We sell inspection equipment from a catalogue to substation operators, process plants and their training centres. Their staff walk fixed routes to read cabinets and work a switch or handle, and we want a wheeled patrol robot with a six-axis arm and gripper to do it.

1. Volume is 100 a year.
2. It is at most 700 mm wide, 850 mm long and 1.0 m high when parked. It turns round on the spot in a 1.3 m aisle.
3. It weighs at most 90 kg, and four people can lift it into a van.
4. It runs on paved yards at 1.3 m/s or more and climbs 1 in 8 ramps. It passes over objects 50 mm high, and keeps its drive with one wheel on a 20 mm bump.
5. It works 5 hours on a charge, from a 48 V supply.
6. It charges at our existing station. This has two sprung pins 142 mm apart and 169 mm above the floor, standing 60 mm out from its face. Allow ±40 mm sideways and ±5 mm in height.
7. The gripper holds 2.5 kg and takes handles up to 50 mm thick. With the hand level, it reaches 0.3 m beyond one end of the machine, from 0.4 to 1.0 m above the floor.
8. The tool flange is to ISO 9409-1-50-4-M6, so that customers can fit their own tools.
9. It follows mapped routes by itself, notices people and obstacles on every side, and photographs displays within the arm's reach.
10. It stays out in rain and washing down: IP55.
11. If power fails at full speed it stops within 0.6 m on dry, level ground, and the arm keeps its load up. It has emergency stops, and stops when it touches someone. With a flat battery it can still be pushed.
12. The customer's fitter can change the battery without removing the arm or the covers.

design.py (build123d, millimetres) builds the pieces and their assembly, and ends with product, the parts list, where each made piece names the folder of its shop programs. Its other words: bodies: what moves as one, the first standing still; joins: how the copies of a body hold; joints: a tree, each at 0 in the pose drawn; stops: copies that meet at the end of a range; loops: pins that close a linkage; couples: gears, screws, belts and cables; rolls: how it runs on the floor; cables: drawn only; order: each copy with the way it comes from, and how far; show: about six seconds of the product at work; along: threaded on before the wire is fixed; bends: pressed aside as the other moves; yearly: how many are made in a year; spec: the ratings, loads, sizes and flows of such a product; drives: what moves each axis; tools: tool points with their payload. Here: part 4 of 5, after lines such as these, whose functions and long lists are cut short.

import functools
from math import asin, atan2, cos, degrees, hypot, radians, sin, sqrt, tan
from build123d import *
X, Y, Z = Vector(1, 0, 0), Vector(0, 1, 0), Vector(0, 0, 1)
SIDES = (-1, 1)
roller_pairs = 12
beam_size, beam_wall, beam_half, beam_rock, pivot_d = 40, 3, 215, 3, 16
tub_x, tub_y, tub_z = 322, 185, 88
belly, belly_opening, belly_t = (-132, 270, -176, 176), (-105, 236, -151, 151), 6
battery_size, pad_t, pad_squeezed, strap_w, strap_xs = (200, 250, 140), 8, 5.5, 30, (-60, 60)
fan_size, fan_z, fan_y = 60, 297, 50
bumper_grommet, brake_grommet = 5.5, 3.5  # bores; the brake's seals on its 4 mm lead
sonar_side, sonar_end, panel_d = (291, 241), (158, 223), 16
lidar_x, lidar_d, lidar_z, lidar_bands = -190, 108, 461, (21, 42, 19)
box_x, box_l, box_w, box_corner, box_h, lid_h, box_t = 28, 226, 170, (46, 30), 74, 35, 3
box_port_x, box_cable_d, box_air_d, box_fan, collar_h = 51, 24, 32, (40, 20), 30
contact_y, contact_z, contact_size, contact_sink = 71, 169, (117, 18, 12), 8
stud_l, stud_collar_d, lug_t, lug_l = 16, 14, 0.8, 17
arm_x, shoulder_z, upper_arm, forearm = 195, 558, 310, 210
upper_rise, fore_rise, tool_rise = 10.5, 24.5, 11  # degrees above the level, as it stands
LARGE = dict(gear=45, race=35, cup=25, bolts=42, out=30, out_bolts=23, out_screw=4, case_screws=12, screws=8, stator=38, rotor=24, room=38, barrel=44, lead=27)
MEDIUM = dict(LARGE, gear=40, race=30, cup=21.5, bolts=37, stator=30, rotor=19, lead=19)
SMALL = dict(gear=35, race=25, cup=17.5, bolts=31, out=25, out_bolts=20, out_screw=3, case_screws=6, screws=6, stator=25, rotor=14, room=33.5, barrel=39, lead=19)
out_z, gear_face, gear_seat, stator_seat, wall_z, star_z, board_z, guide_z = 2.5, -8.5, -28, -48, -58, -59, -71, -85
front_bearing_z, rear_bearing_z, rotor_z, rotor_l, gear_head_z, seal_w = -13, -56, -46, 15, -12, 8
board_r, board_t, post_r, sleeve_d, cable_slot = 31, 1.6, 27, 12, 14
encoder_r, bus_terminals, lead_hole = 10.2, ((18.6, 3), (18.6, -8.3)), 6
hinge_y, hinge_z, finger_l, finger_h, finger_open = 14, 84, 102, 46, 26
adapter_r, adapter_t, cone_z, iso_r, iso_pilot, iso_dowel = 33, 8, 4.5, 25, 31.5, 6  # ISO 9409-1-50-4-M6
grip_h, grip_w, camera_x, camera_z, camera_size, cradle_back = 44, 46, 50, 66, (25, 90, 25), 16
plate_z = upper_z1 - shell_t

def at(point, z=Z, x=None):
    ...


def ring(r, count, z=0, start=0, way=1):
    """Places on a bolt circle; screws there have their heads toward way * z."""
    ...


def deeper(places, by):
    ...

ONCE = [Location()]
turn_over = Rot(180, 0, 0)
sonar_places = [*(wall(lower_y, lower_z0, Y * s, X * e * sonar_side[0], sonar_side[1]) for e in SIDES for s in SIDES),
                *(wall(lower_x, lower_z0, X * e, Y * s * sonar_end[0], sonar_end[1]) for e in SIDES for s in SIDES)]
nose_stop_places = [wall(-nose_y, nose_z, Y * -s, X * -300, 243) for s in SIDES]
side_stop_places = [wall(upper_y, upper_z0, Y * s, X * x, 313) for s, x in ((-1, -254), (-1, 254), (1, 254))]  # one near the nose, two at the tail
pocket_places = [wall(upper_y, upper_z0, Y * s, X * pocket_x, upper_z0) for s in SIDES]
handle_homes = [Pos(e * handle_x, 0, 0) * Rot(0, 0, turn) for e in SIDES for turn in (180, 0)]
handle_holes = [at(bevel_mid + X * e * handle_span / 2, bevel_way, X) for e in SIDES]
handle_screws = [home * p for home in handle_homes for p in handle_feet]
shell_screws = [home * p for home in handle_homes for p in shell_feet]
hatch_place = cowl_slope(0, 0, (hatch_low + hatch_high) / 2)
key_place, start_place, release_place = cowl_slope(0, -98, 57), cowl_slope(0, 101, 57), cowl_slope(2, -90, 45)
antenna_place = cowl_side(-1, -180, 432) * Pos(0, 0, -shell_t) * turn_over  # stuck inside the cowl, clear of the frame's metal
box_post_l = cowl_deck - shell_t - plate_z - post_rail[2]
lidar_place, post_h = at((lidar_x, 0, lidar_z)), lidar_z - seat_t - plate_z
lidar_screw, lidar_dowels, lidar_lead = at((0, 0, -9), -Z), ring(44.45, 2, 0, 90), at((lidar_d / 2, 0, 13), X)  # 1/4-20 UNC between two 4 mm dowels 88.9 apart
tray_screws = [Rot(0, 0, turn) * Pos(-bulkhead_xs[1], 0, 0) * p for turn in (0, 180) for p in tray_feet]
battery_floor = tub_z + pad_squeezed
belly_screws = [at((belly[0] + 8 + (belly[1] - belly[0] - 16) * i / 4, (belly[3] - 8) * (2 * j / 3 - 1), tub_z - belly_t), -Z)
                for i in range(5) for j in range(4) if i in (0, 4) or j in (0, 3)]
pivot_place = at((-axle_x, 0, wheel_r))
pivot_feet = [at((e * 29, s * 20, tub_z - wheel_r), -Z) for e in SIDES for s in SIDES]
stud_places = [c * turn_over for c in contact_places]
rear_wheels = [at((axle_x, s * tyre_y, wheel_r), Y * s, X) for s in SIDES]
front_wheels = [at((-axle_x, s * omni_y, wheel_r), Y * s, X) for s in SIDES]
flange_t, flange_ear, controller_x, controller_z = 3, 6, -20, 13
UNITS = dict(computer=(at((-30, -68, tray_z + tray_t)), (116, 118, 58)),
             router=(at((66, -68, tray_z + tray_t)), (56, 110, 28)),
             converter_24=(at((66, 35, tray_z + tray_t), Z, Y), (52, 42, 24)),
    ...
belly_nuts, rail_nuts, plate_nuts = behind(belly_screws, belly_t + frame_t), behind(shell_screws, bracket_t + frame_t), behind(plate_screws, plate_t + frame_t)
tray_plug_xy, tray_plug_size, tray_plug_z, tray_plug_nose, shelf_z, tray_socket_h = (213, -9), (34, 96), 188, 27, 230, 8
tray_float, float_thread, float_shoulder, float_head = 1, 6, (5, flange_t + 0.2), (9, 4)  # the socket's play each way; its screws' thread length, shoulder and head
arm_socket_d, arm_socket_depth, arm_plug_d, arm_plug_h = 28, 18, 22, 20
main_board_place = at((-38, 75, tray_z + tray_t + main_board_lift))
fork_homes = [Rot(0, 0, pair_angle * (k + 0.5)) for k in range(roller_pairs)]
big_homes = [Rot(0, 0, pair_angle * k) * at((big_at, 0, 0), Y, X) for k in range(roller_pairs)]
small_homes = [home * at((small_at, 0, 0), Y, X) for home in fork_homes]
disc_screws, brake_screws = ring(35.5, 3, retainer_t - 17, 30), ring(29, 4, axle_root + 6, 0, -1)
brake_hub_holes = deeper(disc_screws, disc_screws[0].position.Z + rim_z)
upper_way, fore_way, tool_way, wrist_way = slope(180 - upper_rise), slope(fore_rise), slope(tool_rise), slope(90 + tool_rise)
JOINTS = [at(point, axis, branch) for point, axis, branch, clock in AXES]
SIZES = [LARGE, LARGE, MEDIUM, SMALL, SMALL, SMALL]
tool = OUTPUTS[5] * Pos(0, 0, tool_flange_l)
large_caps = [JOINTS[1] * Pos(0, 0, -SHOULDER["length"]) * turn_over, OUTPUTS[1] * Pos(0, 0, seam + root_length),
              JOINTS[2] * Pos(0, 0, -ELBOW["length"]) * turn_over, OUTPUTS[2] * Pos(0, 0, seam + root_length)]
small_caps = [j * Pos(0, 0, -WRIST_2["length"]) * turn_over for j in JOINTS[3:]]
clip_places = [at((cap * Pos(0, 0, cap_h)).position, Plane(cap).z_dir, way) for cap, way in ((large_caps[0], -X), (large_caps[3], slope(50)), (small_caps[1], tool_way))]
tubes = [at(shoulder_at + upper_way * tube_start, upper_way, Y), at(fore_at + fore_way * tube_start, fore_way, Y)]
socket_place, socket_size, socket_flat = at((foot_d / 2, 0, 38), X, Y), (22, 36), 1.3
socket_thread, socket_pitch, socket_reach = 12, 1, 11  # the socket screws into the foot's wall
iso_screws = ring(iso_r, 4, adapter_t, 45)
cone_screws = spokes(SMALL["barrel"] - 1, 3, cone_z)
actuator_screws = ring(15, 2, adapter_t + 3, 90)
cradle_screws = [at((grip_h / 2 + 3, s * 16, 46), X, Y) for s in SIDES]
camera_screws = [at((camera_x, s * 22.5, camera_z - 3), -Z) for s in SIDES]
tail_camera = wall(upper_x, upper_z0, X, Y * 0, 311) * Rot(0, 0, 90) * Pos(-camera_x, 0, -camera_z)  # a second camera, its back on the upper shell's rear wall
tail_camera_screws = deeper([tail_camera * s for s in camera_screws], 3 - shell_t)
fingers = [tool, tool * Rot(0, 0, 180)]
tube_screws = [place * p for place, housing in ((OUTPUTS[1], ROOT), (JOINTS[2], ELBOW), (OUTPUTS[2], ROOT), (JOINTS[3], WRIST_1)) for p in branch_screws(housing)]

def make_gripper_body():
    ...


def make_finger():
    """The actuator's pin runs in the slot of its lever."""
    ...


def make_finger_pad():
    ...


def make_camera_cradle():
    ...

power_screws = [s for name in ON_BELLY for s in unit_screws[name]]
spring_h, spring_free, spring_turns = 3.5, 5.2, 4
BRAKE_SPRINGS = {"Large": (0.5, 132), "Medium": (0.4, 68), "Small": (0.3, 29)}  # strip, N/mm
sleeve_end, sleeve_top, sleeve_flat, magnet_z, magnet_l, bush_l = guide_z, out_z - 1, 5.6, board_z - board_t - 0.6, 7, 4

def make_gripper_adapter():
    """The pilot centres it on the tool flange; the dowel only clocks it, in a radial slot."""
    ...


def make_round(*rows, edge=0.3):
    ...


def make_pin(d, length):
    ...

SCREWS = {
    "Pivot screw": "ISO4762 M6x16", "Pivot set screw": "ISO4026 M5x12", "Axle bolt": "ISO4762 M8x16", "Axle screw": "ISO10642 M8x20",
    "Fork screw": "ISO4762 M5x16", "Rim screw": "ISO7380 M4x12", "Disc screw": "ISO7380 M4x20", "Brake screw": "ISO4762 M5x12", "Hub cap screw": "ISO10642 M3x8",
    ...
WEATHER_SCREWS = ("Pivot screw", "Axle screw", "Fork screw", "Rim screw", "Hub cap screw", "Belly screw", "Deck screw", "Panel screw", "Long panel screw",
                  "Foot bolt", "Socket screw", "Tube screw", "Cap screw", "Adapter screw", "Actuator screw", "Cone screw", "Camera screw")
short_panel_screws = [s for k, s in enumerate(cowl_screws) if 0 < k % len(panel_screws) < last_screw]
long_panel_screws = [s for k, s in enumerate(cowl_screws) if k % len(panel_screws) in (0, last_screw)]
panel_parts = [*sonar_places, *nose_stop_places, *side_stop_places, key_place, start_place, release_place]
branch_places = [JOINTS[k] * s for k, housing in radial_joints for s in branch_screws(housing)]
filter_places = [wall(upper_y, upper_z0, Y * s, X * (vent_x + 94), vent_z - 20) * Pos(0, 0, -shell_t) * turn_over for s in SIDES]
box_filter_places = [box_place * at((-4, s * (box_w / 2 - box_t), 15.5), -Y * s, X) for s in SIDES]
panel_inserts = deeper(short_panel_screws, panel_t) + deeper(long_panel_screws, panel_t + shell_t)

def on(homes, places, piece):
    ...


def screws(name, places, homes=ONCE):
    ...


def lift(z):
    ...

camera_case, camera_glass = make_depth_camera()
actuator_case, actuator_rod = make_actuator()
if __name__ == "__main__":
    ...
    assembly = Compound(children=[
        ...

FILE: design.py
        tool * Pos(0, iso_r, -6) * make_pin(iso_dowel, 12),  # Tool dowel-1
        tool * make_gripper_adapter(),  # Gripper adapter-1
        *screws("Adapter screw", iso_screws, [tool]),  # Adapter screw
        tool * actuator_case,  # Gripper actuator-1
        tool * actuator_rod,  # Gripper rod-1
        *screws("Actuator screw", actuator_screws, [tool]),  # Actuator screw
        tool * at((-10, 0, hinge_z), X) * make_pin(4, 20),  # Rod pin-1
        tool * make_gripper_body(),  # Gripper body-1
        *screws("Cone screw", cone_screws, [tool]),  # Cone screw
        *on(fingers, ONCE, make_finger()),  # Finger
        *on(fingers, ONCE, make_finger_pad()),  # Finger pad
        *on([tool], [at((-grip_h / 2, s * hinge_y, hinge_z), X) for s in SIDES[::-1]], make_round((4, -2, 0), (2.5, 0, 45), (0, 45, -2))),  # Finger pin
        tool * make_camera_cradle(),  # Camera cradle-1
        *screws("Cradle screw", cradle_screws, [tool]),  # Cradle screw
        *on([tool, tail_camera], ONCE, camera_case),  # Depth camera
        *on([tool, tail_camera], ONCE, camera_glass),  # Depth camera glass
        *screws("Tail camera screw", tail_camera_screws),  # Tail camera screw
        *screws("Camera screw", camera_screws, [tool]),  # Camera screw
    ])


# ---------------------------------------------------------------- product

def named(name, first=1, count=1):
    return [f"{name}-{first + k}" for k in range(count)]


def share(name, k, count=1):
    """The k-th set of count copies."""
    return named(name, k * count + 1, count)


def each(k, *names):
    return [f"{name}-{k + 1}" for name in names]


def made(material, finish, *names):
    return {name: {"folder": name.lower().replace(" ", "_"), "material": material, "finish": finish} for name in names}


def bought(what, finish, material, grams, threads=None):
    return {"bought": what, "finish": finish, "material": material, "grams": grams, **({"threads": threads} if threads else {})}


def tapped(places, d, depth, male=False, pitch=None):
    pitch = pitch or {3: 0.5, 4: 0.7, 5: 0.8, 6: 1}[d]
    return [{"male": male, "d": d, "pitch": pitch, "from": p.position, "to": (p * Pos(0, 0, -depth)).position} for p in places]


def panel_part(what, finish, grams):
    return bought(what, finish, "PA6", grams, tapped(ONCE, panel_d, 18, True, 1))


def post(d, length, stud):
    return bought(f"hexagon spacer M{d} x {length}, male and female", "nickel brass", "brass C360", round(length * d * d / 55, 1),
                  tapped(ONCE, d, stud, True) + tapped(lift(length), d, min(length - 1, 2.5 * d)))


def joint_units(size, tag, number, grams):
    """The gear set and its roller bearing are drawn as three pieces, of the size's outside diameter and bolt circle."""
    gear = f"strain wave reducer size {number}, 100:1, hollow, with crossed roller output bearing"
    motor = f"frameless torque motor {2 * size['stator']} mm, 48 V " + {20: "300 W, 0.95 N m, 1.6 peak", 17: "220 W, 0.7 N m, 1.5 peak", 14: "90 W, 0.3 N m, 0.7 peak"}[number]
    return {f"{tag} flexspline": bought(gear, "steel", "alloy steel 42CrMo4", grams[0]),
            f"{tag} output ring": bought(gear, "steel", "alloy steel 42CrMo4", grams[1], tapped(ring(size["out_bolts"], size["screws"], out_z), size["out_screw"], 10)),
            f"{tag} wave generator": bought(gear, "steel", "alloy steel 42CrMo4", grams[2]),
            f"{tag} stator": bought(motor, "copper", "electrical steel M270-35A", grams[3]),
            f"{tag} rotor": bought(motor, "dark steel", "mild steel S235", grams[4]),
            f"{tag} lip seal": bought(f"shaft seal DIN 3760 {2 * size['out']} x {2 * size['gear']} x {seal_w}", "black rubber", "rubber NBR", grams[5])}


WHITE, BLACK, DARK, SILVER, BLUE = "#f2f3f5 paint", "#1c1c1e paint", "#38393c paint", "#d9dcdf paint", "#1d4466 paint"
HUB_MOTOR = "frameless outer-rotor motor 142 mm, 30 poles, 48 V 350 W, with Hall sensors"
WHEEL_BRAKE = "sealed spring-applied friction brake 124 mm, 24 V 20 W, 12 V to hold open, 25 N m, for stops from speed, with latching hand release lever"
LIDAR, CAMERA = "16-line lidar, 12 V 12 W, Ethernet", "depth camera 90 x 25 x 25, field 87 x 58 degrees, 5 V USB"
ACTUATOR, RELEASE, KEY = "lead screw servo cylinder 24 V 10 W, 500 N, 10 mm stroke, IP65, with its own CAN driver", "yellow mushroom button 16 mm, 24 V 3 A", "key switch 16 mm, 60 V 5 A"
pieces = {
    **made("aluminium 5052-H32", BLACK, "Floor pan", "Left wall", "Right wall", "Bulkhead", "Middle bulkhead", "Socket shelf"),
    **made("aluminium 6061-T6", BLACK, "Power tray"),
    **made("aluminium 5052-H32", "aluminium", "Equipment tray"),
    **made("stainless steel 304", "stainless steel", "Battery strap", "Battery stop", "Handle", "Axle washer", "Bearing spacer", "Stator spacer", "Bearing retainer", "Bearing plate", "Brake star", "Cable sleeve"),
    **made("phosphor bronze", "bronze", "Friction washer"),
    **made("aluminium 6061-T6", "aluminium", "Payload plate", "Pivot block", "Lidar post", "Lidar seat", "Post rail", "Bumper rail", "Base flange", "Wrist flange", "Gripper adapter"),
    **made("aluminium 6061-T6", "#d9dcdf anodised aluminium", "Arm foot", "Upper arm tube", "Forearm tube", "Tool flange"),
    **made("aluminium 6061-T6", "#232325 anodised aluminium", "Omni hub", "Motor rim", "Motor cover"),
    **made("aluminium 6063-T6", "aluminium", "Roller fork", "Handle bracket"),
    **made("aluminium A356", SILVER, "Shoulder housing", "Elbow housing", "Forearm housing", "Wrist housing", "Link root"),
    **made("mild steel S235", "zinc steel", "Front beam", "Pivot sleeve"),
    **made("structural steel S355", "zinc steel", "Stub axle"),
    **made("steel C45", "zinc steel", "Motor axle"),
    **made("alloy steel 42CrMo4", "blackened steel", "Motor shaft"),
    **made("copper", "copper", "Charge contact"),
    **made("ABS", WHITE, "Lower shell", "Upper shell", "Cowl"),
    **made("ABS", DARK, "Left panel", "Right panel"),
    **made("PA12", WHITE, "Controller box", "Box lid", "Hub cap", "Side pocket"),
    **made("PA12", DARK, "Hatch", "Speaker panel", "Lidar hood"),
    **made("PA12", BLUE, "Large cap", "Small cap"),
    **made("PA12", "#1f1f21 plastic", "Nose block", "Nose soffit", "Charge block", "Corner guard", "Other corner guard", "Omni cap", "Cowl cleat", "Socket plate",
           "Cable guide", "Cable clip", "Wrist cover", "Gripper body", "Finger", "Camera cradle"),
    **made("rubber NR", "#262626 rubber", "Tyre"),
    **made("acetal (POM)", "black plastic", "Large roller core", "Small roller core"),
    **made("TPU", "#2b2b2b rubber", "Large roller", "Small roller"),
    **made("rubber EPDM", "black rubber", "Base band", "Wrist band", "Tool band", "Bumper", "Bumper cap", "Finger pad"),
    **made("foam", "dark grey foam", "Vent filter", "Box filter"),  # open cells
    **made("foam", "black foam", "Battery pad", "Shell gasket", "Cowl gasket", "Hatch gasket", "Hood gasket", "Box gasket"),  # closed cells
    **made("foam", "white foam", "Lid gasket"),
    **made("FR4", "green", "Joint board", "Main board"),
    "Silver band": {"folder": "wrist_band", "material": "rubber EPDM", "finish": "#d9dcdf rubber"},
    **{name: {"bought": size, **({"finish": "black zinc-nickel steel"} if name in WEATHER_SCREWS else {})} for name, size in SCREWS.items()},
    **{f"{name} bearing {part}": {"bought": f"BEARING {number}"} for name, number in (("Omni", 6004), ("Rim", 6004), ("Cover", 6005), ("Front", 6803), ("Rear", 6803)) for part in ("inner", "outer")},
    **{name: {"bought": f"ISO2338 {size}"} for name, size in (("Pivot pin", "16x70"), ("Lidar dowel", "4x10"), ("Foot dowel", "5x12"), ("Output dowel", "4x10"))},
    # Pins that get wet are of grade A1
    **{name: {"bought": f"ISO2338 {size}", "material": "stainless steel 303", "finish": "stainless steel"}
       for name, size in (("Large roller pin", "6x22"), ("Small roller pin", "5x36"), ("Tool dowel", "6x12"), ("Rod pin", "4x20"))},
    **joint_units(LARGE, "Large", 20, (420, 360, 110, 380, 100, 42)),
    **joint_units(MEDIUM, "Medium", 17, (330, 250, 75, 260, 60, 29)),
    **joint_units(SMALL, "Small", 14, (290, 190, 50, 170, 35, 24)),
    # Two faces at radius 9.5 with a friction of 0.2: the stars slip at 86, 44 and 19 N m at the joint, over what they hold (56, 24, 8) and under the gears' peak.
    # The springs are squeezed by 1.7, so 0.2 of tolerance or wear changes that by an eighth
    **{f"{tag} brake spring": dict(bought(f"crest-to-crest wave spring 16.4 x 22, {spring_turns} turns of strip {t}, {rate} N/mm, free {spring_free}, {rate * (spring_free - spring_h):.0f} N at {spring_h} high",
                                          "blackened steel", "spring steel", round(5.2 * t, 1)), flexible=True) for tag, (t, rate) in BRAKE_SPRINGS.items()},
    "Bearing spring": dict(bought("bearing preload wave washer 22 x 25.4 x 0.2, 20 N at 1 high", "blackened steel", "spring steel", 0.2), flexible=True),
    "Brake circlip": dict(bought("circlip DIN 471 16 x 1", "blackened steel", "spring steel", 0.7), flexible=True),
    "Bearing ring": dict(bought("spiral retaining ring without lugs, for shaft 17, 1 thick", "blackened steel", "spring steel", 0.7), flexible=True),
    "Stator circlip": dict(bought("circlip DIN 471 22 x 1.2", "blackened steel", "spring steel", 1.5), flexible=True),
    "Sleeve plug": bought("sealing plug for a 10 mm bore", "black rubber", "rubber EPDM", 0.8),
    "Sleeve bush": bought("polymer plain bush 12 x 14 x 4", "#d8cf9a plastic", "acetal (POM)", 0.2),
    **{name: bought("self-adhesive edge profile 5 x 3, cut to length", "black rubber", "rubber EPDM", grams) for name, grams in (("Arch trim", 5), ("Sill trim", 3))},
    "Pivot bush": bought("flanged plain bush 16 x 20 x 17", "bronze", "sintered bronze", 18),
    "Lip seal": bought("shaft seal 30 x 47 x 7", "black rubber", "rubber NBR", 14),
    "Wheel stator": bought(HUB_MOTOR, "copper", "electrical steel M400-50A", 1500),
    "Wheel magnet ring": bought(HUB_MOTOR, "dark steel", "mild steel S235", 600),
    "Wheel brake magnet": bought(WHEEL_BRAKE, "#232325 paint", "mild steel S235", 1400, tapped(deeper(brake_screws, 6), 5, 9)),
    "Wheel brake disc": bought(WHEEL_BRAKE, "dark grey aluminium", "aluminium 6061-T6", 180, tapped(brake_hub_holes, 4, 9)),
    "Wheel encoder head": bought("magnetic encoder head 5 V, 4096 counts", "black plastic", "PBT-GF30", 4),
    "Wheel encoder ring": bought("magnetic pole ring 58 x 46 x 2", "dark steel", "stainless steel 430", 12),
    "Bumper switch": bought("safety edge switch strip 24 V, normally closed, 14 x 38 x 252, opens after 3 mm, 20 mm overtravel", "black rubber", "rubber EPDM", 85),
    "Battery": bought("lithium iron phosphate pack 48 V 20 Ah, with protection board, thermistor, and a fused charge port behind a blocking diode", "#27508c plastic", "ABS V0", 11000),
    "Computer": bought("fanless computer 24 V 40 W", "dark grey aluminium", "aluminium 6063-T6", 1300),
    "Router": bought("radio router with Ethernet switch, 12 V 6 W", "black paint", "aluminium 6063-T6", 300),
    "Antenna": bought("self-adhesive flat dipole antenna 100 x 20, 0.7 to 6 GHz, with its coaxial lead and SMA plug", "black plastic", "ABS", 12),
    "Converter 24 V": bought("DC converter 48 V to 24 V, 150 W", "aluminium", "aluminium A380", 150),
    "Converter 12 V": bought("DC converter 48 V to 12 V, 60 W", "aluminium", "aluminium A380", 120),
    "Wheel driver": bought("two-channel servo driver 48 V, 2 x 15 A, 30 A peak, CAN, with 24 V logic supply, 24 V brake outputs that hold at 12 V, with forced release, quick stop input and a limit input for each direction", "black paint", "aluminium 6063-T6", 480),
    "Contactor": bought("DC contactor 60 V 100 A, coil 24 V, with mirror contact", "black plastic", "PBT-GF30 V0", 320),
    "Fuse block": bought("fuse block 58 V with fuse 60 A", "#b02a20 plastic", "PBT-GF30 V0", 70),
    "Main breaker": bought("battery isolator and circuit breaker 58 V, ways of 40 A and 5 A on one lever", "black plastic", "PBT-GF30 V0", 110),
    "Precharge resistor": bought("resistor 4.7 ohm 25 W in aluminium case", "aluminium", "aluminium 6063-T6", 35),
    "Precharge relay": bought("relay block 60 V DC 12 A, coil 24 V 0.5 W, with mirror contact and slow fuse 2 A", "black plastic", "PBT-GF30 V0", 55),
    "Tray plug": bought("blind-mate drawer connector 60 V, touch-proof half, keyed, 5 contacts of 60 A, 10 of 20 A and 60 for signals", "black plastic", "PBT-GF30 V0", 120),
    "Tray socket": bought("blind-mate drawer connector 60 V, floating half, keyed, 5 contacts of 60 A, 10 of 20 A and 60 for signals", "black plastic", "PBT-GF30 V0", 120),
    "Tray socket screw": bought(f"float-mount shoulder screw M4 x {float_thread}, shoulder {float_shoulder[0]} x {float_shoulder[1]}", "stainless steel", "stainless steel 304", 3, tapped(ONCE, 4, float_thread, True)),
    "Arm socket": bought("flange socket IP67 with its gasket, 60 V, keyed, 2 contacts of 30 A and 12 for signals", "nickel brass", "zinc", 45, tapped(lift(flange_t), arm_plug_d, 10, pitch=1)),
    "Arm plug": bought("cable plug IP67 with coupling ring, 60 V, keyed, 2 contacts of 30 A and 12 for signals", "nickel brass", "zinc", 35, tapped(lift(flange_t), arm_plug_d, 10, True, 1)),
    "Safety relay": bought("two-channel emergency stop safety relay 24 V 3 W, cross-fault and contactor monitoring, manual reset, 6 A contacts at once and after 0.5 s", "#f2c14a plastic", "PBT-GF30 V0", 200),
    "Arm controller": bought("six-axis arm controller 48 V 25 W, CAN and Ethernet, with stop input, 25 A bus limit, 30 A output fuse and braking resistor", "dark grey aluminium", "aluminium 6063-T6", 1500),
    "Fan": bought("fan 60 x 15, 24 V 2 W", "black plastic", "PBT-GF30", 45),
    "Box fan": bought("fan 40 x 20, 24 V 2 W, with a plug on its frame", "black plastic", "PBT-GF30", 28),
    "Speaker": bought("weatherproof loudspeaker 50 mm, 8 ohm 3 W", "black plastic", "ABS", 55),
    "Ultrasonic sensor": panel_part("ultrasonic range sensor M16, 5 V, IP67", "black plastic", 18),
    "Stop button": panel_part("emergency stop button 16 mm, two normally closed contacts 24 V 3 A", "#c4222a plastic", 25),
    "Start button": panel_part("push button 16 mm, 24 V 3 A, white", "white plastic", 22),
    "Key switch": panel_part(KEY, "chrome", 35), "Key": bought(KEY, "black plastic", "PA6", 5),
    "Release button": panel_part(RELEASE, "chrome", 35), "Release knob": bought(RELEASE, "#f2c14a plastic", "PA6", 6),
    **{name: {"bought": size} for name, size in (("Tray nut", "CLINCH M4"), ("Frame nut", "CLINCH M5"), ("Plate nut", "CLINCH M6"), ("Main board post", "STANDOFF M3x10"),
                                                 ("Panel insert", "INSERT M3x4"), ("Large cap ring", "ORING 73x1.5"), ("Small cap ring", "ORING 64x1.5"),
                                                 ("Cover ring", "ORING 138x1.5"), ("Socket ring", "ORING 12x2"), ("Axle bolt washer", "ISO7089 M8"))},
    "Lidar screw": bought("socket cap screw 1/4-20 UNC x 5/8", "steel", "stainless steel 304", 6, tapped(ONCE, 6.35, 15.9, True, 1.27)),
    "Case dowel": bought("diamond locating pin, head 3 g6 x 4.5, press-fit shank 3 p6 x 7, hardened and ground", "steel", "bearing steel 100Cr6", 0.5),
    "Finger pin": bought("headed pin ISO 2341 A 5 x 45", "stainless steel", "stainless steel 304", 7.7),
    "Stator key": bought("parallel key DIN 6885 A 6 x 6 x 14", "steel", "steel C45", 3.6),
    "Bumper spacer": bought("spacer ring 8 x 5.3 x 3.4", "steel", "stainless steel 304", 0.8),
    "Tray cord": bought("closed-cell sponge cord 4 mm, joined to a ring", "black foam", "foam", 8),
    "Skirt seal": bought("hollow seal profiles 8 x 28 and 8 x 6, cut and mitred to a ring", "black rubber", "rubber EPDM", 190),
    "Beam gaiter": bought("gaiter for square tube 40 x 40", "black rubber", "rubber EPDM", 14),
    "Lidar seal": bought("closed-cell foam tape 10 x 3", "black foam", "foam", 1.5), "Foot seal": bought("closed-cell foam tape 4 x 3", "white foam", "foam", 0.7),
    "Cable grommet": bought(f"rubber grommet 8 x {bumper_grommet}", "black rubber", "rubber EPDM", 0.3),
    "Brake grommet": bought(f"rubber grommet 8 x {brake_grommet}", "black rubber", "rubber EPDM", 0.4),
    "Panel nut": bought("panel nut M16 x 1", "nickel brass", "brass C360", 3, tapped(lift(3), panel_d, 3, pitch=1)),
    "Docking camera": bought("bullet camera 14 mm, 5 V USB", "black plastic", "aluminium 6061-T6", 15),
    "Lidar base": bought(LIDAR, "aluminium", "aluminium A380", 400, tapped([at((0, 0, 0), -Z)], 6.35, 9, pitch=1.27)),
    "Lidar window": bought(LIDAR, "#123c5c plastic", "PC", 320), "Lidar top": bought(LIDAR, "aluminium", "aluminium A380", 150),
    "Board post": post(3, wall_z - board_z, 5), "Box post": post(5, box_post_l, 7), "Contact stud": post(5, stud_l, 6), "Tray plug post": post(5, tray_plug_z - tub_z, belly_t),
    "Charge lug": bought("crimp ring lug M5, 6 mm2", "tin copper", "copper", 1.5),
    "Camera socket": bought("panel socket M12, 8 pins, keyed, with its plug", "nickel brass", "brass C360", 18, tapped(lift(-socket_flat), socket_thread, socket_reach - socket_flat, True, socket_pitch)),
    "Brake solenoid": bought("solenoid pin brake 48 V 3 W, spring applied", "dark steel", "mild steel S235", 14),
    "Motor encoder disc": bought(f"reflective encoder disc on plastic push-on hub, 24 x 16, 800 lines at radius {encoder_r} (318 an inch)", "black plastic", "PC", 2),
    "Absolute encoder ring": bought(f"sintered NdFeB ring 18 x 14 x {magnet_l}, 1.3 T across its diameter, on plastic push-on hub 12 with crush ribs", "nickel steel", "PA6", 5.6),
    "Gripper actuator": bought(ACTUATOR, "black aluminium", "aluminium 6061-T6", 85), "Gripper rod": bought(ACTUATOR, "steel", "stainless steel 304", 12),
    "Depth camera": bought(CAMERA, "aluminium", "aluminium A380", 66, tapped(deeper(camera_screws, 3), 3, 4.5)),
    "Depth camera glass": bought(CAMERA, "#15151a plastic", "glass", 6)}


def put(copies, way=None, travel=40, **more):
    return {"put": [copies] if isinstance(copies, str) else copies, **({"from": way.normalized(), "travel": travel} if way else {}), **more}


def group(name, *stages):
    return {"group": name, "steps": list(stages)}


def axis_of(place):
    return Plane(place).z_dir


def drive_in(name, places, first=1, home=Location(), travel=30):
    """Screws and other small parts, each along its own axis; those of one direction in one step."""
    ways = {}
    for copy, place in zip(named(name, first, len(places)), places):
        ways.setdefault(tuple(round(v, 6) + 0 for v in axis_of(home * place)), []).append(copy)
    return [put(copies, Vector(way), travel) for way, copies in ways.items()]


def core_of(roller_copy):
    return roller_copy.replace("-", " core-")


def moulded(roller_copy, place):
    return group(roller_copy, put(core_of(roller_copy)), put(roller_copy, axis_of(place)))


def hinge(name, carrier, moves, place, **more):
    return {"name": name, "type": "hinge", "on": carrier, "moves": moves, "at": place.position, "axis": axis_of(place), **more}


bodies, joins, joints, couples, drives, order = {"frame": []}, [], [], [], [], []

# Frame: TIG fillet welds. Front beam: MIG
joins += [[wall_name, "Floor pan-1", "weld"] for wall_name in ("Left wall-1", "Right wall-1")]
bulkheads = ["Bulkhead-1", "Middle bulkhead-1", "Bulkhead-2"]
wall_nuts = [[nut for k in (side, side + 2) for nut in named("Frame nut", len(belly_nuts) + 3 * k + 1, 3)] for side in (0, 1)]
clinched = [("Floor pan-1", named("Frame nut", 1, len(belly_nuts)), Z), ("Left wall-1", wall_nuts[0], -Z), ("Right wall-1", wall_nuts[1], -Z),
            *[(b, share("Plate nut", k, 2), -Z) for k, b in enumerate(bulkheads)], ("Equipment tray-1", named("Tray nut", 1, 8) + named("Main board post", 1, 4), -Z)]
joins += [[nut, sheet, "press"] for sheet, copies, way in clinched for nut in copies]
joins += [[b, other, "weld"] for b in bulkheads for other in ("Floor pan-1", "Left wall-1", "Right wall-1")] + [["Socket shelf-1", "Bulkhead-2", "weld"]]
joins += [[copy, "Front beam-1", "weld"] for copy in ("Pivot sleeve-1", "Stub axle-1", "Stub axle-2")] + [[b, "Pivot sleeve-1", "press"] for b in named("Pivot bush", 1, 2)]
bodies["front beam"] = ["Front beam-1", "Pivot sleeve-1", *[c for name in ("Pivot bush", "Beam gaiter", "Stub axle", "Bearing spacer", "Axle washer", "Axle screw") for c in named(name, 1, 2)], *named("Omni bearing inner", 1, 4)]
joints.append(hinge("beam", "frame", "front beam", pivot_place * Rot(0, 90, 0), range=[-beam_rock, beam_rock], holds_by="load"))  # the ground sets it
with_nuts = [group(sheet, put(sheet), put(copies, way, 15)) for sheet, copies, way in clinched]
order += [*with_nuts[0]["steps"], *[stage for k, way in ((3, Z), (4, Z), (5, Z), (1, -Y), (2, Y)) for stage in (with_nuts[k], put("@" + clinched[k][0], way, 150))],
          put("Socket shelf-1", -X, 20), put("Pivot block-1", Z, 220), *drive_in("Pivot screw", pivot_feet),
          group("beam", put("Front beam-1"), put("Pivot sleeve-1", X, 45), put("Stub axle-1", -Y), put("Stub axle-2", Y), put("Pivot bush-1", -X, 20), put("Pivot bush-2", X, 20)),
          put("@beam", -Y, 480), put("Pivot pin-1", -X, 72), put("Pivot set screw-1", Z), put("Beam gaiter-1", -Y, 110), put("Beam gaiter-2", Y, 110)]

wheels = []
for k, side in enumerate(("left", "right")):
    # Omni wheel: two half rings of forks and rollers are pushed together, then the hub goes in
    home, out, n = front_wheels[k], Y * SIDES[k], roller_pairs
    forks, big, small = share("Roller fork", k, n), share("Large roller", k, n), share("Small roller", k, n)
    big_pins, small_pins = share("Large roller pin", k, n), share("Small roller pin", k, n)
    inner, outer = share("Omni bearing inner", k, 2), share("Omni bearing outer", k, 2)
    bodies[f"{side} omni wheel"] = [*each(k, "Omni hub", "Omni cap"), *outer, *forks, *big_pins, *small_pins, *share("Fork screw", k, n)]
    joints.append(hinge(f"{side} omni wheel", "front beam", f"{side} omni wheel", at(home.position, -Y)))
    joins += [[o, f"Omni hub-{k + 1}", "press"] for o in outer] + [each(k, "Omni cap", "Omni hub") + ["snap"]]
    halves = ([], [])
    for i in range(n):
        for copy, place in ((big[i], big_homes[i]), (small[i], small_homes[i])):
            bodies[copy.lower()] = [copy, core_of(copy)]
            joins.append([copy, core_of(copy), "overmould"])
            joints.append(hinge(copy.lower(), f"{side} omni wheel", copy.lower(), home * place))
        joins += [[small_pins[i], forks[i], "press"], [big_pins[i], forks[i - 1], "press"], [big_pins[i], forks[i], "press"]]
        fork, after = f"{side} fork {i + 1}", (i + 1) % n
        halves[2 * i // n].extend([
            group(fork, put(forks[i]), moulded(small[i], home * small_homes[i]), put("@" + small[i], Plane(home * fork_homes[i]).x_dir, 30), put(small_pins[i], axis_of(home * small_homes[i]))),
            put("@" + fork, axis_of(home * big_homes[i]) if i % (n // 2) else None, 25),
            put(big_pins[after], axis_of(home * big_homes[after]), 25), moulded(big[after], home * big_homes[after]), put("@" + big[after], axis_of(home * big_homes[after]), 35)])
    order += [group(f"{side} omni", *halves[0], group(f"{side} half ring", *halves[1]), put(f"@{side} half ring", -axis_of(home * big_homes[0])),
                    group(f"{side} hub", put(each(k, "Omni hub")), put([inner[0], outer[0]], -out, 20), put(each(k, "Bearing spacer"), out), put([inner[1], outer[1]], out, 25)),
                    put(f"@{side} hub", -out, 60), put(share("Fork screw", k, n), -out, 25)),
              put(f"@{side} omni", out, 60), put(each(k, "Axle washer"), out, 20), put(each(k, "Axle screw"), out), put(each(k, "Omni cap"), out, 25)]
    # Hub motor
    bodies[f"{side} wheel"] = [*each(k, "Motor cover", "Cover ring", "Lip seal", "Cover bearing outer", "Wheel brake disc", "Bearing retainer", "Wheel encoder ring", "Motor rim", "Wheel magnet ring", "Rim bearing outer", "Tyre", "Hub cap"),
                               *share("Disc screw", k, 3), *share("Rim screw", k, 6), *share("Hub cap screw", k, 2)]
    joints.append(hinge(f"{side} wheel", "frame", f"{side} wheel", at(rear_wheels[k].position, -Y)))
    joins += [each(k, a, b) + [how] for a, b, how in (
        ("Lip seal", "Motor cover", "press"), ("Cover bearing outer", "Motor cover", "press"), ("Cover bearing inner", "Motor axle", "press"),
        ("Wheel magnet ring", "Motor rim", "glue"), ("Wheel encoder ring", "Motor rim", "glue"), ("Wheel encoder head", "Wheel stator", "glue"), ("Tyre", "Motor rim", "press"),
        ("Stator key", "Motor axle", "press"), ("Stator spacer", "Motor axle", "glue"), ("Wheel stator", "Motor axle", "glue"), ("Stator circlip", "Motor axle", "snap"),
        ("Rim bearing outer", "Motor rim", "press"), ("Cover ring", "Motor cover", "press"))]
    drives.append({"joint": f"{side} wheel", "by": each(k, "Wheel stator", "Wheel magnet ring"), "rated": 12, "peak": 30, "speed": 690, "brake": True})
    wheels += [[f"{side} wheel", f"Tyre-{k + 1}"], [f"{side} omni wheel", *big, *small]]
    joins.append([f"Brake grommet-{k + 1}", f"{side.capitalize()} wall-1", "press"])
    # The rim is closed in a screw press, whose guided ram holds it by its outside against the magnets' pull until its bearing is on the axle
    order += [group(f"{side} motor", put(each(k, "Motor axle")), put(each(k, "Wheel brake magnet", "Wheel brake disc"), out, 95), put(share("Brake screw", k, 4), -out, 20),
                    group(f"{side} cover", put(each(k, "Motor cover")), put(each(k, "Lip seal"), -out, 15), put(each(k, "Cover bearing inner", "Cover bearing outer"), out, 20),
                          put(each(k, "Cover ring"), in_place="opened")),
                    put(f"@{side} cover", out, 70), put(each(k, "Bearing retainer"), out, 45), put(share("Disc screw", k, 3), out, 30),
                    put(each(k, "Stator spacer"), out, 45), put(each(k, "Stator key"), X, 12),
                    group(f"{side} stator", put(each(k, "Wheel stator")), put(each(k, "Wheel encoder head"), out, 15)),
                    put(f"@{side} stator", out, 50), put(each(k, "Stator circlip"), out, 20),
                    group(f"{side} rim", put(each(k, "Motor rim")), put(each(k, "Rim bearing inner", "Rim bearing outer"), -out, 55), put(each(k, "Wheel encoder ring"), -out, 45),
                          put(each(k, "Wheel magnet ring"), -out), put(each(k, "Tyre"), -out, 70)), put(f"@{side} rim", out, 65),
                    put(share("Rim screw", k, 6), -out, 20), put(each(k, "Hub cap"), out, 15), put(share("Hub cap screw", k, 2), out, 15)),
              put(each(k, "Brake grommet"), -out, 10), put(f"@{side} motor", out), *[put(share(name, k, 4), path=[-out * 50, Z * 260]) for name in ("Axle bolt washer", "Axle bolt")]]

for k, out in enumerate((-X, X)):
    across = Y * (2 * k - 1)
    end_caps = share("Bumper cap", k, 2)
    joins += [each(k, "Bumper switch", "Bumper rail") + ["glue"], *[[cap, f"Bumper-{k + 1}", "glue"] for cap in end_caps], [f"Cable grommet-{k + 1}", "Floor pan-1", "press"]]
    order += [group(f"bumper {k + 1}", put(each(k, "Bumper rail")), put(each(k, "Bumper switch"), out, 15), put(each(k, "Bumper"), Y, 280), put(share("Bumper spacer", k, 3), -out, 8),
                    put(end_caps[0], -across, 15), put(end_caps[1], across, 15)),
              put(each(k, "Cable grommet"), -out, 10), put(f"@bumper {k + 1}", out), put(share("Bumper screw", k, 3), -out, 20), put(each(k, "Corner guard", "Other corner guard"), out, 55), put(share("Guard screw", k, 4), -out, 20)]

joins += [[a + "-1", b + "-1", how] for a, b, how in (
    ("Tray cord", "Power tray", "glue"), ("Skirt seal", "Left wall", "glue"), ("Skirt seal", "Right wall", "glue"), ("Shell gasket", "Upper shell", "glue"), ("Cowl gasket", "Upper shell", "glue"),
    ("Lidar seal", "Lidar seat", "glue"), ("Foot seal", "Arm foot", "glue"), ("Lidar hood", "Lidar base", "glue"), ("Hood gasket", "Lidar hood", "glue"),
    ("Hatch gasket", "Hatch", "glue"), ("Box gasket", "Controller box", "glue"), ("Lid gasket", "Controller box", "glue"),
    ("Docking camera", "Nose block", "glue"), ("Speaker panel", "Upper shell", "glue"), ("Speaker", "Upper shell", "glue"), ("Nose soffit", "Upper shell", "glue"),
    ("Antenna", "Cowl", "glue"), ("Hatch", "Cowl", "snap"), ("Box lid", "Controller box", "snap"))]
joins += [["Nose block-1", "Lower shell-1", "glue"], ["Charge block-1", "Floor pan-1", "glue"], ["Depth camera-2", "Upper shell-1", "glue"]]  # screwed down on beds of silicone, which seal the holes behind them
joins += [[gaiter, "Front beam-1", "glue"] for gaiter in named("Beam gaiter", 1, 2)]  # their flanges are also bonded to the walls
joins += [[copy, other, how] for name, first, count, other, how in (
    ("Battery pad", 1, 2, "Power tray-1", "glue"), ("Handle bracket", 1, 4, "Lower shell-1", "glue"), ("Box filter", 1, 2, "Controller box-1", "glue"), ("Lidar dowel", 1, 2, "Lidar seat-1", "press"),
    ("Arch trim", 1, 4, "Lower shell-1", "glue"), ("Sill trim", 1, 2, "Lower shell-1", "glue"), ("Foot dowel", 1, 2, "Payload plate-1", "press"))
    for copy in named(name, first, count)]
# The inserts are melted in with a hot tip
joins += [[copy, other, "press"] for copy, other in zip(named("Panel insert", 1, len(panel_inserts)), ["Cowl-1"] * len(short_panel_screws) + named("Cowl cleat", 1, 4))]
joins += [[copy, "Upper shell-1", "glue"] for name in ("Side pocket", "Vent filter") for copy in named(name, 1, 2)]
nuts = [p * turn_over for p in panel_parts]
# The harness goes in with the equipment tray, and all of it is plugged into main board, computer, tray socket and arm socket while the deck is open.
# Its ends for the white box are passed up through the cowl's port and the box's collar, and plugged from above; those for the cowl's switches and antenna through the hatch.
# Power tray and arm are wired on the bench, and each joins the rest by one connector
order += [group("contacts", put("Charge block-1"), put(named("Charge contact", 1, 2), -X, 15), put(named("Contact screw", 1, 4), X, 20), put(named("Contact stud", 1, 2), X, 25)),
          put("@contacts", -X), put(named("Charge block screw", 1, 2), X, 20), put(named("Charge lug", 1, 2), X, 10), put(named("Lug screw", 1, 2), X, 15),
          put("Tray socket-1", path=[Z * 40, X * -30, Z * 130]), put(named("Tray socket screw", 1, 2), Z, 15),
          with_nuts[-1], put("@Equipment tray-1", Z, 100), *drive_in("Tray screw", tray_screws, travel=15), put(named("Fan", 1, 2), X, 20), put(named("Fan screw", 1, 4), X, 25),

          put(["Computer-1", "Router-1", "Converter 24 V-1", "Converter 12 V-1"], Z, 100), put(named("Unit screw", 1, 8), Z, 15),
          put("Main board-1", Z, 90), put(named("Main board screw", 1, 4), Z, 15), put("Skirt seal-1", in_place="opened"),
          group("lower shell", put("Lower shell-1"), *drive_in("Ultrasonic sensor", sonar_places), *drive_in("Stop button", nose_stop_places), *drive_in("Panel nut", nuts[:10], travel=25),
                put(named("Handle bracket", 1, 4), -Z, 10), *drive_in("Handle", [home * handle_holes[0] for home in handle_homes]), *drive_in("Handle screw", handle_screws, travel=20),
                group("nose", put("Nose block-1"), put("Docking camera-1", -X)), put("@nose", Z, 70), put(named("Nose screw", 1, 2), -Z, 20), put(named("Arch trim", 1, 4), -Z, 70), put(named("Sill trim", 1, 2), -Z, 10)),
          put("@lower shell", Z, 170), put(named("Shell screw", 1, len(shell_screws)), Z, 20),
          group("plate", put("Lidar post-1"), put("Payload plate-1", -Z, 15), put(named("Post screw", 1, 3), -Z, 20)),
          put("@plate", Z), put(named("Plate screw", 1, 6), Z), put(named("Foot dowel", 1, 2), Z, 15), put(["Safety relay-1", "Main breaker-1"], Z), put(named("Unit screw", 9 + len(power_screws), 4), Z),
          put("Arm socket-1", Z), put(named("Arm socket screw", 1, 4), Z),
          group("upper shell", put("Upper shell-1"), *drive_in("Side pocket", [p * turn_over for p in pocket_places]), *drive_in("Vent filter", filter_places), put("Speaker panel-1", -X, 15), put("Speaker-1", X),
                *drive_in("Stop button", side_stop_places, 3), *drive_in("Panel nut", nuts[10:13], 11),
                put(["Depth camera-2", "Depth camera glass-2"], axis_of(tail_camera)), *drive_in("Tail camera screw", tail_camera_screws, travel=20), put("Nose soffit-1", -Z, 20), put("Shell gasket-1", -Z, 10), put("Cowl gasket-1", Z, 10)),
          put("@upper shell", Z, 270), put(named("Deck screw", 1, 2), Z, 20), put(named("Cowl cleat", 1, 4), Z), put(named("Cleat screw", 1, 4), Z),
          *drive_in("Panel insert", panel_inserts[len(short_panel_screws):], len(short_panel_screws) + 1, travel=8),
          put(named("Post rail", 1, 2), Z, 15), put(named("Post rail screw", 1, 4), Z), put(named("Box post", 1, 4), Z, 15),
          group("cowl", put("Cowl-1"), put("Antenna-1", axis_of(antenna_place), 10), put(["Key switch-1", "Key-1"], axis_of(key_place)), put("Start button-1", axis_of(start_place)), put(["Release button-1", "Release knob-1"], axis_of(release_place)),
                *drive_in("Panel nut", nuts[13:], 14, travel=25), *drive_in("Panel insert", panel_inserts[:len(short_panel_screws)], travel=8)),
          put("@cowl", Z, 200), put("Left panel-1", -Y, 15), put("Right panel-1", Y, 15), *drive_in("Panel screw", short_panel_screws, travel=15), *drive_in("Long panel screw", long_panel_screws, travel=20),
          group("box", put("Controller box-1"), *drive_in("Box filter", box_filter_places, travel=10), put("Box gasket-1", -Z, 10), put("Lid gasket-1", Z, 10), put("Box fan-1", Z, 60), put(named("Box fan screw", 1, 2), Z, 70)),
          put("@box", Z, 130), put(named("Box screw", 1, 4), Z, 130), put("Arm controller-1", Z, 130), put(named("Controller screw", 1, 2), Z, 130), put("Box lid-1", Z, 70),
          group("lidar", put("Lidar seat-1"), put(named("Lidar dowel", 1, 2), Z, 10), put(["Lidar base-1", "Lidar window-1", "Lidar top-1"], Z, 15), put("Lidar screw-1", -Z, 45),
                put("Lidar seal-1", in_place="wound"), put("Lidar hood-1", X, 15), put("Hood gasket-1", X, 30)),
          put("@lidar", Z, 45), put("Seat screw-1", -X, 60), group("hatch", put("Hatch-1"), put("Hatch gasket-1", -axis_of(hatch_place), 15)), put("@hatch", axis_of(hatch_place), 15),
          group("power", put("Power tray-1"), put("Tray cord-1", Z, 10), put(named("Battery pad", 1, 2), Z, 10), put(named("Battery stop", 1, 2), Z, 10), put(named("Stop screw", 1, 4), Z),
                put(["Wheel driver-1", "Contactor-1", "Contactor-2", "Fuse block-1", "Precharge resistor-1", "Precharge relay-1"], Z), put(named("Unit screw", 9, len(power_screws)), Z, 15),
                put(named("Tray plug post", 1, 2), Z, 15), put("Tray plug-1", Z, 10), put(named("Tray plug screw", 1, 2), Z),
                put("Battery-1", Z), put(named("Battery strap", 1, 2), Z, 160), put(named("Strap screw", 1, 4), Z)),
          put("@power", -Z, 160), put(named("Belly screw", 1, len(belly_screws)), -Z, 20)]

# The arm: six modules, joined from the foot outward. Each gets its outgoing leads on the bench: their ring lugs (8 wide) and the CAN plug (6 x 4.5) pass the sleeve's 10 mm bore.
# They are fed into the next housing as it goes on, and made fast there before its cap closes. Magnet ring and encoder disc are pushed on over flats, and pull off for repair
LINKS = ["frame", "shoulder", "upper arm", "forearm", "wrist 1", "wrist 2", "hand"]
HOUSINGS = ["Arm foot-1", "Shoulder housing-1", "Elbow housing-1", "Forearm housing-1", "Wrist housing-1", "Wrist housing-2"]
FLANGES = [["Base flange-1", *named("Base flange screw", 1, LARGE["screws"])], *[[f"Link root-{k + 1}", *share("Root screw", k, LARGE["screws"])] for k in (0, 1)],
           *[[flange, *share("Wrist flange screw", k, 6)] for k, flange in enumerate(("Wrist flange-1", "Wrist flange-2", "Tool flange-1"))]]
folded_by = 180 - upper_rise - fore_rise
RANGES = [(0, 175), (90 - upper_rise, 175), (folded_by, 155), (fore_rise - 90 - tool_rise, 175), (90, 175), (0, 175)]  # angle from the upright pose, and travel each way
# Size and copy of each joint's units; rated and peak torque, within both the gear's limits (average, repeated peak) and the motor's torque x 101 x 0.7
UNIT_OF = [("Large", 0), ("Large", 1), ("Medium", 0), ("Small", 0), ("Small", 1), ("Small", 2)]
TORQUES = {"Large": (64, 107), "Medium": (31, 70), "Small": (10, 36)}
modules = []
for k, place in enumerate(JOINTS):
    (tag, i), out, name = UNIT_OF[k], axis_of(place), f"J{k + 1}"
    stator, rotor, spline, output, wave, seal, spring = each(i, *(f"{tag} {part}" for part in ("stator", "rotor", "flexspline", "output ring", "wave generator", "lip seal", "brake spring")))
    shaft, star, circlip, disc, tube, magnet = each(k, "Motor shaft", "Brake star", "Brake circlip", "Motor encoder disc", "Cable sleeve", "Absolute encoder ring")
    preload, bush, guide, case_key, output_key = each(k, "Bearing spring", "Sleeve bush", "Cable guide", "Case dowel", "Output dowel")
    (plate, spiral), plate_bolts = each(k, "Bearing plate", "Bearing ring"), share("Bearing plate screw", k, 3)
    front, rear, washers = each(k, "Front bearing inner", "Front bearing outer"), each(k, "Rear bearing inner", "Rear bearing outer"), share("Friction washer", k, 2)
    gear_bolts = named("Reducer screw", 1 + sum(size["case_screws"] for size in SIZES[:k]), SIZES[k]["case_screws"])
    bodies.setdefault(LINKS[k], []).extend([HOUSINGS[k], stator, spline, seal, rear[1], plate, bush, guide, case_key, *each(k, "Brake solenoid", "Joint board"),
                                            *gear_bolts, *plate_bolts, *share("Solenoid screw", k, 2), *share("Board post", k, 3), *share("Guide screw", k, 3)])
    bodies[LINKS[k + 1]] = [output, output_key, front[1], preload, tube, magnet, *FLANGES[k]]
    bodies[f"{name} rotor"] = [shaft, rotor, wave, *washers, spring, circlip, spiral, disc, front[0], rear[0]]
    bodies[f"{name} star"] = [star]
    joints += [hinge(name, LINKS[k], LINKS[k + 1], place, range=[s * RANGES[k][1] - RANGES[k][0] for s in SIDES]), hinge(f"{name} rotor", LINKS[k], f"{name} rotor", place),
               hinge(f"{name} star", f"{name} rotor", f"{name} star", place, holds_by=[washers[1], star])]
    couples.append({"follows": f"{name} rotor", "drive": name, "ratio": 101, "between": [wave, output], "unit": True})  # flexspline fixed, rigid ring out
    drives.append({"joint": name, "by": [stator, rotor], "rated": TORQUES[tag][0], "peak": TORQUES[tag][1], "speed": 180, "brake": True})
    joins += [[stator, HOUSINGS[k], "glue"], [tube, output, "glue"], [magnet, tube, "press"], [bush, guide, "press"], [output_key, output, "press"], [circlip, shaft, "snap"], [spiral, shaft, "snap"],
              *[[copy, HOUSINGS[k], "press"] for copy in (rear[1], seal, case_key)], *[[copy, shaft, "glue"] for copy in (rotor, wave)], *[[copy, shaft, "press"] for copy in (front[0], rear[0], disc)]]
    back = 160 if k == 0 else 70
    modules.append([put(HOUSINGS[k]), put(case_key, out), put(rear, out, 60), put(plate, out, 55), put(plate_bolts, out, 60), put(stator, out, 55),
                    group(f"{name} shaft", put(shaft), put(rotor, -out), put(wave, out, 25), put(front, out, 10)), put(f"@{name} shaft", out, 75),
                    group(f"{name} reducer", put([spline, output]), put(output_key, out, 10), put(preload, -out, 25), put(tube, -out, 35)), put(f"@{name} reducer", out, 90),
                    put(gear_bolts, out), put(seal, out, 10),
                    *[put(copies, -out, back) for copies in (spiral, washers[0], star, washers[1], spring, circlip, disc, each(k, "Brake solenoid"), share("Solenoid screw", k, 2), share("Board post", k, 3),
                                                             each(k, "Joint board"), magnet)],
                    group(f"{name} guide", put(guide), put(bush, out, 15)), put(f"@{name} guide", -out, back), put(share("Guide screw", k, 3), -out, back)])
    if k not in (1, 2):
        modules[k] += [put(FLANGES[k][0], out, 15), put(FLANGES[k][1:], out, 20)]


caps, cap_rings = [*named("Large cap", 1, 4), *named("Small cap", 1, 2), "Wrist cover-1"], named("Large cap ring", 1, 4) + named("Small cap ring", 1, 3)
joins += [[o_ring, cap, "press"] for o_ring, cap in zip(cap_rings, caps)]


def cap_on(copy, k):
    place = (large_caps + small_caps)[k]
    return [group(copy, put(copy), put(cap_rings[k], in_place="opened")), put("@" + copy, axis_of(place), 15), put(share("Cap screw", k, 3), axis_of(place), 15)]


def branch_on(k, i, band_copy):
    """Module k goes over the flange before it; an elastic band is stretched over the six screws."""
    return [group(f"module {k + 1}", *modules[k]), put(f"@module {k + 1}", axis_of(JOINTS[k - 1]), 20), *drive_in("Branch screw", branch_places[6 * i:6 * i + 6], 6 * i + 1, travel=12), put(band_copy, in_place="opened")]


def link_on(k, tube):
    way = axis_of(tubes[k - 1])
    return [group(LINKS[k + 1], put(FLANGES[k][0]), put(tube, way, 20), group(f"module {k + 2}", *modules[k + 1]), put(f"@module {k + 2}", way, 20),
                  *drive_in("Tube screw", tube_screws[4 * k - 4:4 * k], 4 * k - 3, travel=12)),
            put("@" + LINKS[k + 1], axis_of(JOINTS[k]), 15), put(FLANGES[k][1:], axis_of(JOINTS[k]), 100)]


bodies["shoulder"] += ["Base band-1", "Large cap-1", "Cable clip-1", cap_rings[0], *share("Cap screw", 0, 3), *share("Branch screw", 0, 6)]
bodies["upper arm"] += ["Upper arm tube-1", *named("Large cap", 2, 2), *cap_rings[1:3], *named("Cap screw", 4, 6), *share("Tube screw", 0, 4)]
bodies["forearm"] += ["Forearm tube-1", "Large cap-4", "Small cap-1", "Cable clip-2", *cap_rings[3:5], *named("Cap screw", 10, 6), *share("Tube screw", 1, 4)]
bodies["wrist 1"] += ["Silver band-1", "Small cap-2", "Cable clip-3", cap_rings[5], *share("Cap screw", 5, 3), *share("Branch screw", 1, 6)]
bodies["wrist 2"] += ["Wrist band-1", "Wrist cover-1", cap_rings[6], *share("Cap screw", 6, 3), *share("Branch screw", 2, 6)]
bodies["hand"] += [*each(0, "Sleeve plug", "Tool band", "Tool dowel", "Gripper adapter", "Gripper actuator", "Gripper body", "Camera cradle", "Depth camera", "Depth camera glass"), *named("Adapter screw", 1, 4),
                   *named("Cone screw", 1, 3), *[c for name in ("Actuator screw", "Finger pin", "Cradle screw", "Camera screw") for c in named(name, 1, 2)]]
bodies.update({"gripper rod": ["Gripper rod-1", "Rod pin-1"], "finger 1": each(0, "Finger", "Finger pad"), "finger 2": each(1, "Finger", "Finger pad")})
joins += [[a + "-1", b, "glue"] for a, sockets in (("Upper arm tube", ("Link root-1", "Elbow housing-1")), ("Forearm tube", ("Link root-2", "Forearm housing-1"))) for b in sockets]
joins += [["Base band-1", "Shoulder housing-1", "press"], ["Silver band-1", "Wrist housing-1", "press"], ["Wrist band-1", "Wrist housing-2", "press"], ["Tool band-1", "Tool flange-1", "press"],
          ["Sleeve plug-1", "Cable sleeve-6", "press"], ["Tool dowel-1", "Tool flange-1", "press"], ["Rod pin-1", "Gripper rod-1", "press"]]
joins += [[clip, cap, "glue"] for clip, cap in zip(named("Cable clip", 1, 3), ("Large cap-1", "Large cap-4", "Small cap-2"))]
joins += [join for k in (0, 1) for join in (each(k, "Finger pad", "Finger") + ["glue"], [f"Finger pin-{k + 1}", "Gripper body-1", "glue"])]
joints += [{"name": "grip", "type": "slide", "on": "hand", "moves": "gripper rod", "at": (tool * Pos(0, 0, hinge_z)).position, "axis": tool_way, "range": [0, round(hinge_y * tan(radians(finger_open)), 1)]},
           *[hinge(f"finger {k + 1}", "hand", f"finger {k + 1}", f * at((0, hinge_y, hinge_z), -X), range=[-0.5, finger_open + 1]) for k, f in enumerate(fingers)]]
loops = [{"between": [f"finger {k}", "gripper rod"], "type": "slot", "at": (tool * Pos(0, 0, hinge_z)).position, "axis": wrist_way, "along": Y} for k in (1, 2)]
drives.append({"joint": "grip", "by": ["Gripper actuator-1", "Gripper rod-1"], "rated": 500, "peak": 700, "speed": 4, "brake": True})
order += [group("module 1", *modules[0], group("socket", put("Socket plate-1"), put("Socket ring-1", -X, 15)), put("@socket", X, 20), put(named("Socket screw", 1, 4), X, 15),
                put("Camera socket-1", X, 20), put("Foot seal-1", in_place="wound")),
          put("Arm plug-1", Z, 20), put("@module 1", Z, 60), put(named("Foot bolt", 1, 6), Z, 160),
          group("arm", *modules[1], *link_on(1, "Upper arm tube-1"), *link_on(2, "Forearm tube-1"), *branch_on(4, 1, "Silver band-1"), *branch_on(5, 2, "Wrist band-1"),
                put("Tool band-1", in_place="opened"),
                *[stage for k, cap in enumerate(caps) if k for stage in cap_on(cap, k)],
                *drive_in("Cable clip", clip_places[1:], 2, travel=10), put("Sleeve plug-1", tool_way, 25), put("Tool dowel-1", tool_way, 15), put("Gripper adapter-1", tool_way, 15), put(named("Adapter screw", 1, 4), tool_way, 20),
                put(["Gripper actuator-1", "Gripper rod-1"], tool_way, 15), put(named("Actuator screw", 1, 2), tool_way, 15), put("Rod pin-1", wrist_way, 20),
                put("Gripper body-1", tool_way, 95), *drive_in("Cone screw", cone_screws, home=tool, travel=12),
                *[stage for k, f in enumerate(fingers) for stage in (group(f"finger {k + 1}", put(each(k, "Finger")), put(each(k, "Finger pad"), -Plane(f).y_dir, 10)), put(f"@finger {k + 1}", Plane(f).y_dir))],
                put(named("Finger pin", 1, 2), -wrist_way, 50),
                group("camera", put("Camera cradle-1"), put(["Depth camera-1", "Depth camera glass-1"], tool_way), put(named("Camera screw", 1, 2), -tool_way, 25)),
                put("@camera", wrist_way, 15), put(named("Cradle screw", 1, 2), wrist_way, 15)),
          put("@arm", Z), *drive_in("Branch screw", branch_places[:6], travel=12), put("Base band-1", in_place="opened"), *cap_on(caps[0], 0), *drive_in("Cable clip", clip_places[:1], travel=10)]

# Rails    48 V, 20 Ah, 40 A, 6 mm2: battery > 60 A fuse > main breaker behind the hatch > two contactors in series > wheel driver and arm controller; their minus leads
#          meet on the wheel driver. Across the second contactor lie the precharge relay, its 2 A fuse and the resistor, in series: the main board closes the relay for 0.5 s,
#          then the contactor, and opens the relay again. Both their coils hang on SAFE
#          48 V, 5 A: main breaker > key switch > both converters, with a minus lead of their own
#          24 V, 6 A: converter > computer, and main board (safety relay, contactor coils, wheel driver's logic, wheel brakes, gripper, fans; 5 V for range sensors and speaker)
#          12 V, 5 A: converter > router and lidar
#          The copper contacts feed the battery's charge port; its diode keeps them dead away from the dock
# Wheels   motor (8 A, 20 A peak; 3 x 1.5 mm2), Hall sensors and encoder through the hollow axle, the brake (24 V, 0.8 A) through a grommet beside it,
#          all to the wheel driver, which hangs on the main board's CAN
# Arm      48 V (red, black; 2.5 mm2; 23 A with all motors at their rating, and the controller plans its moves within 25 A) and CAN (blue) run from the arm controller
#          through every joint's sleeve, from joint board to joint board; each board drives its own motor (3 x 0.75 mm2) and brake, and carries both encoders
# Stop     both contacts of the five red buttons lie in the safety relay's two channels. When one opens, RUN drops at once: the gripper is dead, and wheel driver and arm
#          controller brake under power. SAFE drops 0.5 s later: both contactors open and all brakes fall in. Only the start button resets the relay, and only if the mirror
#          contacts of both contactors and of the precharge relay have closed. If the supply fails at speed, the wheels' friction brakes stop the robot in about 0.45 m, and the arm's brake stars slip
# Bumpers  each edge opens one of the wheel driver's limit inputs, which stops the wheels and bars that direction only: the robot can back away.
#          The yellow button, while held, feeds and lifts the wheel brakes; with a flat battery their levers do
# Sensors  eight range sensors, fans and speaker > main board > serial line > computer; docking and tail cameras > computer; lidar, arm controller and antenna > router > computer;
#          the outside cable > socket on the arm's foot, and from there the wrist camera's four cores > computer, the gripper's RUN, minus and CAN > main board
# Plugs    every lead between frame and power tray passes the tray's connector, and the arm's five leads the socket under its foot, with 60 mm of slack to plug it by hand
# But for the 48 V, motor, fan and bumper leads, each cable holds all its cores. Small plugs, ties and slack are not drawn
RED, SIGNAL, SHEATH = "#b3261e plastic", "#2a55a5 plastic", "black rubber"


def laid(d, *way, finish=SHEATH):
    """A cable in straight runs and bends of over three diameters' radius. A body's name among the points carries those that follow."""
    body, path = "frame", []
    for p in way:
        body, path = (p, path) if isinstance(p, str) else (body, path + [(body, Vector(p))])
    runs = [(b[1] - a[1]).normalized() for a, b in zip(path, path[1:])]
    points = [[*path[0], runs[0]]]
    for (body, p), u, v in zip(path[1:], runs, runs[1:]):
        reach = 3.1 * d * tan(radians(u.get_angle(v)) / 2)
        points += [[body, p - u * reach, u], [body, p + v * reach, v]] if reach > 0.5 else [[body, p, u]]
    return {"d": d, "finish": finish, "through": points + [[*path[-1], runs[-1]]]}


def within(place, *points):
    return [(place * Pos(p)).position for p in points]


def plug(name, k, z, aside=0, across=0):
    """Up out of a unit's k-th socket, to the height z."""
    place, (w, l, h) = UNITS[name]
    floor, = within(place, (w / 2 - 11 + across, 13 - l / 2 + 24 * k + aside, h - 8))
    return [floor, Vector(floor.X, floor.Y, z)]


def docked(pin, d, below, above, finish=SHEATH):
    """Both halves of a lead that passes the power tray's connector, whose contacts stand in rows of three."""
    x, y = tray_plug_xy[0] + 10 * (pin % 3 - 1), tray_plug_xy[1] + 9 * (pin // 3 - 4.5)
    return [laid(d, *below, (x, y, Vector(below[-1]).Z), (x, y, tray_plug_z), finish=finish),
            laid(d, (x, y, shelf_z + tray_socket_h), (x, y, Vector(above[0]).Z), *above, finish=finish)]


def under_arm(x, y, z):
    """Up from the height z into the arm's socket."""
    return [(arm_x + x, y, z), (arm_x + x, y, plate_z - arm_socket_depth)]


def header(x, y, z):
    """Up out of a socket of the main board."""
    floor, = within(main_board_place, (x, y, board_t))
    return [floor, Vector(floor.X, floor.Y, z)]


def tail(place, depth, length=14):
    """Out of the back of a panel part."""
    return within(place, (0, 0, -depth), (0, 0, -depth - length))


def to_board(lane, end, x, y):
    """Along the right side, past a bulkhead, and down to a socket of the main board."""
    side, z = 153 + 4 * (lane % 3), 294 + 4 * (lane // 3)
    floor, over = header(x, y, z)
    return [(end * 215, 138 - 4 * (lane % 3), z), (end * 150, side, z), (over.X, side, z), over, floor]


def from_tail(s, lane):
    """From behind the last bulkhead through its window, and up."""
    return [(280, s * (100 + 4 * lane), 205), (236, s * (100 + 4 * lane), 205), (236, s * (100 + 4 * lane), 285 - 4 * lane)]


battery_z, deck_way, upper_level = battery_floor + 90, 372, 322
pole = lambda y: (battery_size[0] / 2 - 12, y, battery_z)
box_hole = lambda x, y, z, top=487: [(box_x + box_port_x + x, y, z), (box_x + box_port_x + x, y, top)]
from_cowl = lambda y: [(-110, 2 * y, deck_way), (-58, y, deck_way), (-58, y, upper_level + 8)]
from_lidar = lambda y, z: [*tail(Pos(0, y, 0) * lidar_place * lidar_lead, 3, -19), (lidar_x + lidar_d / 2 + 16, y, deck_way), (-58, y - 10, deck_way), (-58, y - 10, z)]
to_breaker = lambda y: [(140, y, fan_z + 14), (100, y, fan_z + 14), (40, y, upper_level), (-92, y, upper_level), (-92, y, 405)]
aft = lambda y, z: [(90, fan_y + y, z), (140, fan_y + y, z)]
from_driver = lambda k, z, aside, across: [*plug("driver", 2 * k, z, aside, across), (194, -58, z)]
along_pack = lambda y, z, top: [(150, y, top), (150, y, z), (-215, y, z)]
from_lug = lambda k: [*along_pack(SIDES[k] * 138, 205, 262), (-280, SIDES[k] * contact_y, 205), *within(stud_places[k], (0, 205 - contact_z, stud_l + 2.8), (0, lug_l, stud_l + 2.8))]
cables = [
    # Power
    laid(5, pole(104), *plug("fuse", 1, battery_z)[::-1], finish=RED),
    laid(5, pole(91), (120, 91, battery_z), (140, 20, battery_z), *plug("driver", 5, battery_z, -5)[::-1]),
    *docked(23, 5, [*plug("fuse", 0, 150), (227, 52, 150)], [*to_breaker(fan_y + 10), *plug("breaker", 0, 405)[::-1]], RED),
    *docked(21, 5, plug("contactor", 0, 170, -4), [*to_breaker(fan_y + 4), *plug("breaker", 1, 405, -4)[::-1]], RED),
    laid(5, *plug("contactor", 1, 166, 4), *plug("contactor_2", 1, 166, 4)[::-1], finish=RED),
    laid(2, *plug("contactor_2", 1, 152, -2), *plug("relay", 0, 152, -3)[::-1], finish=RED),
    laid(2, *plug("relay", 0, 126, 3), (190, 20, 126), (190, -90, 126), *plug("resistor", 1, 126)[::-1], finish=RED),
    laid(2, *plug("resistor", 0, 130), (186, -90, 130), (186, -45, 130), *plug("driver", 4, 130, -4)[::-1], finish=RED),
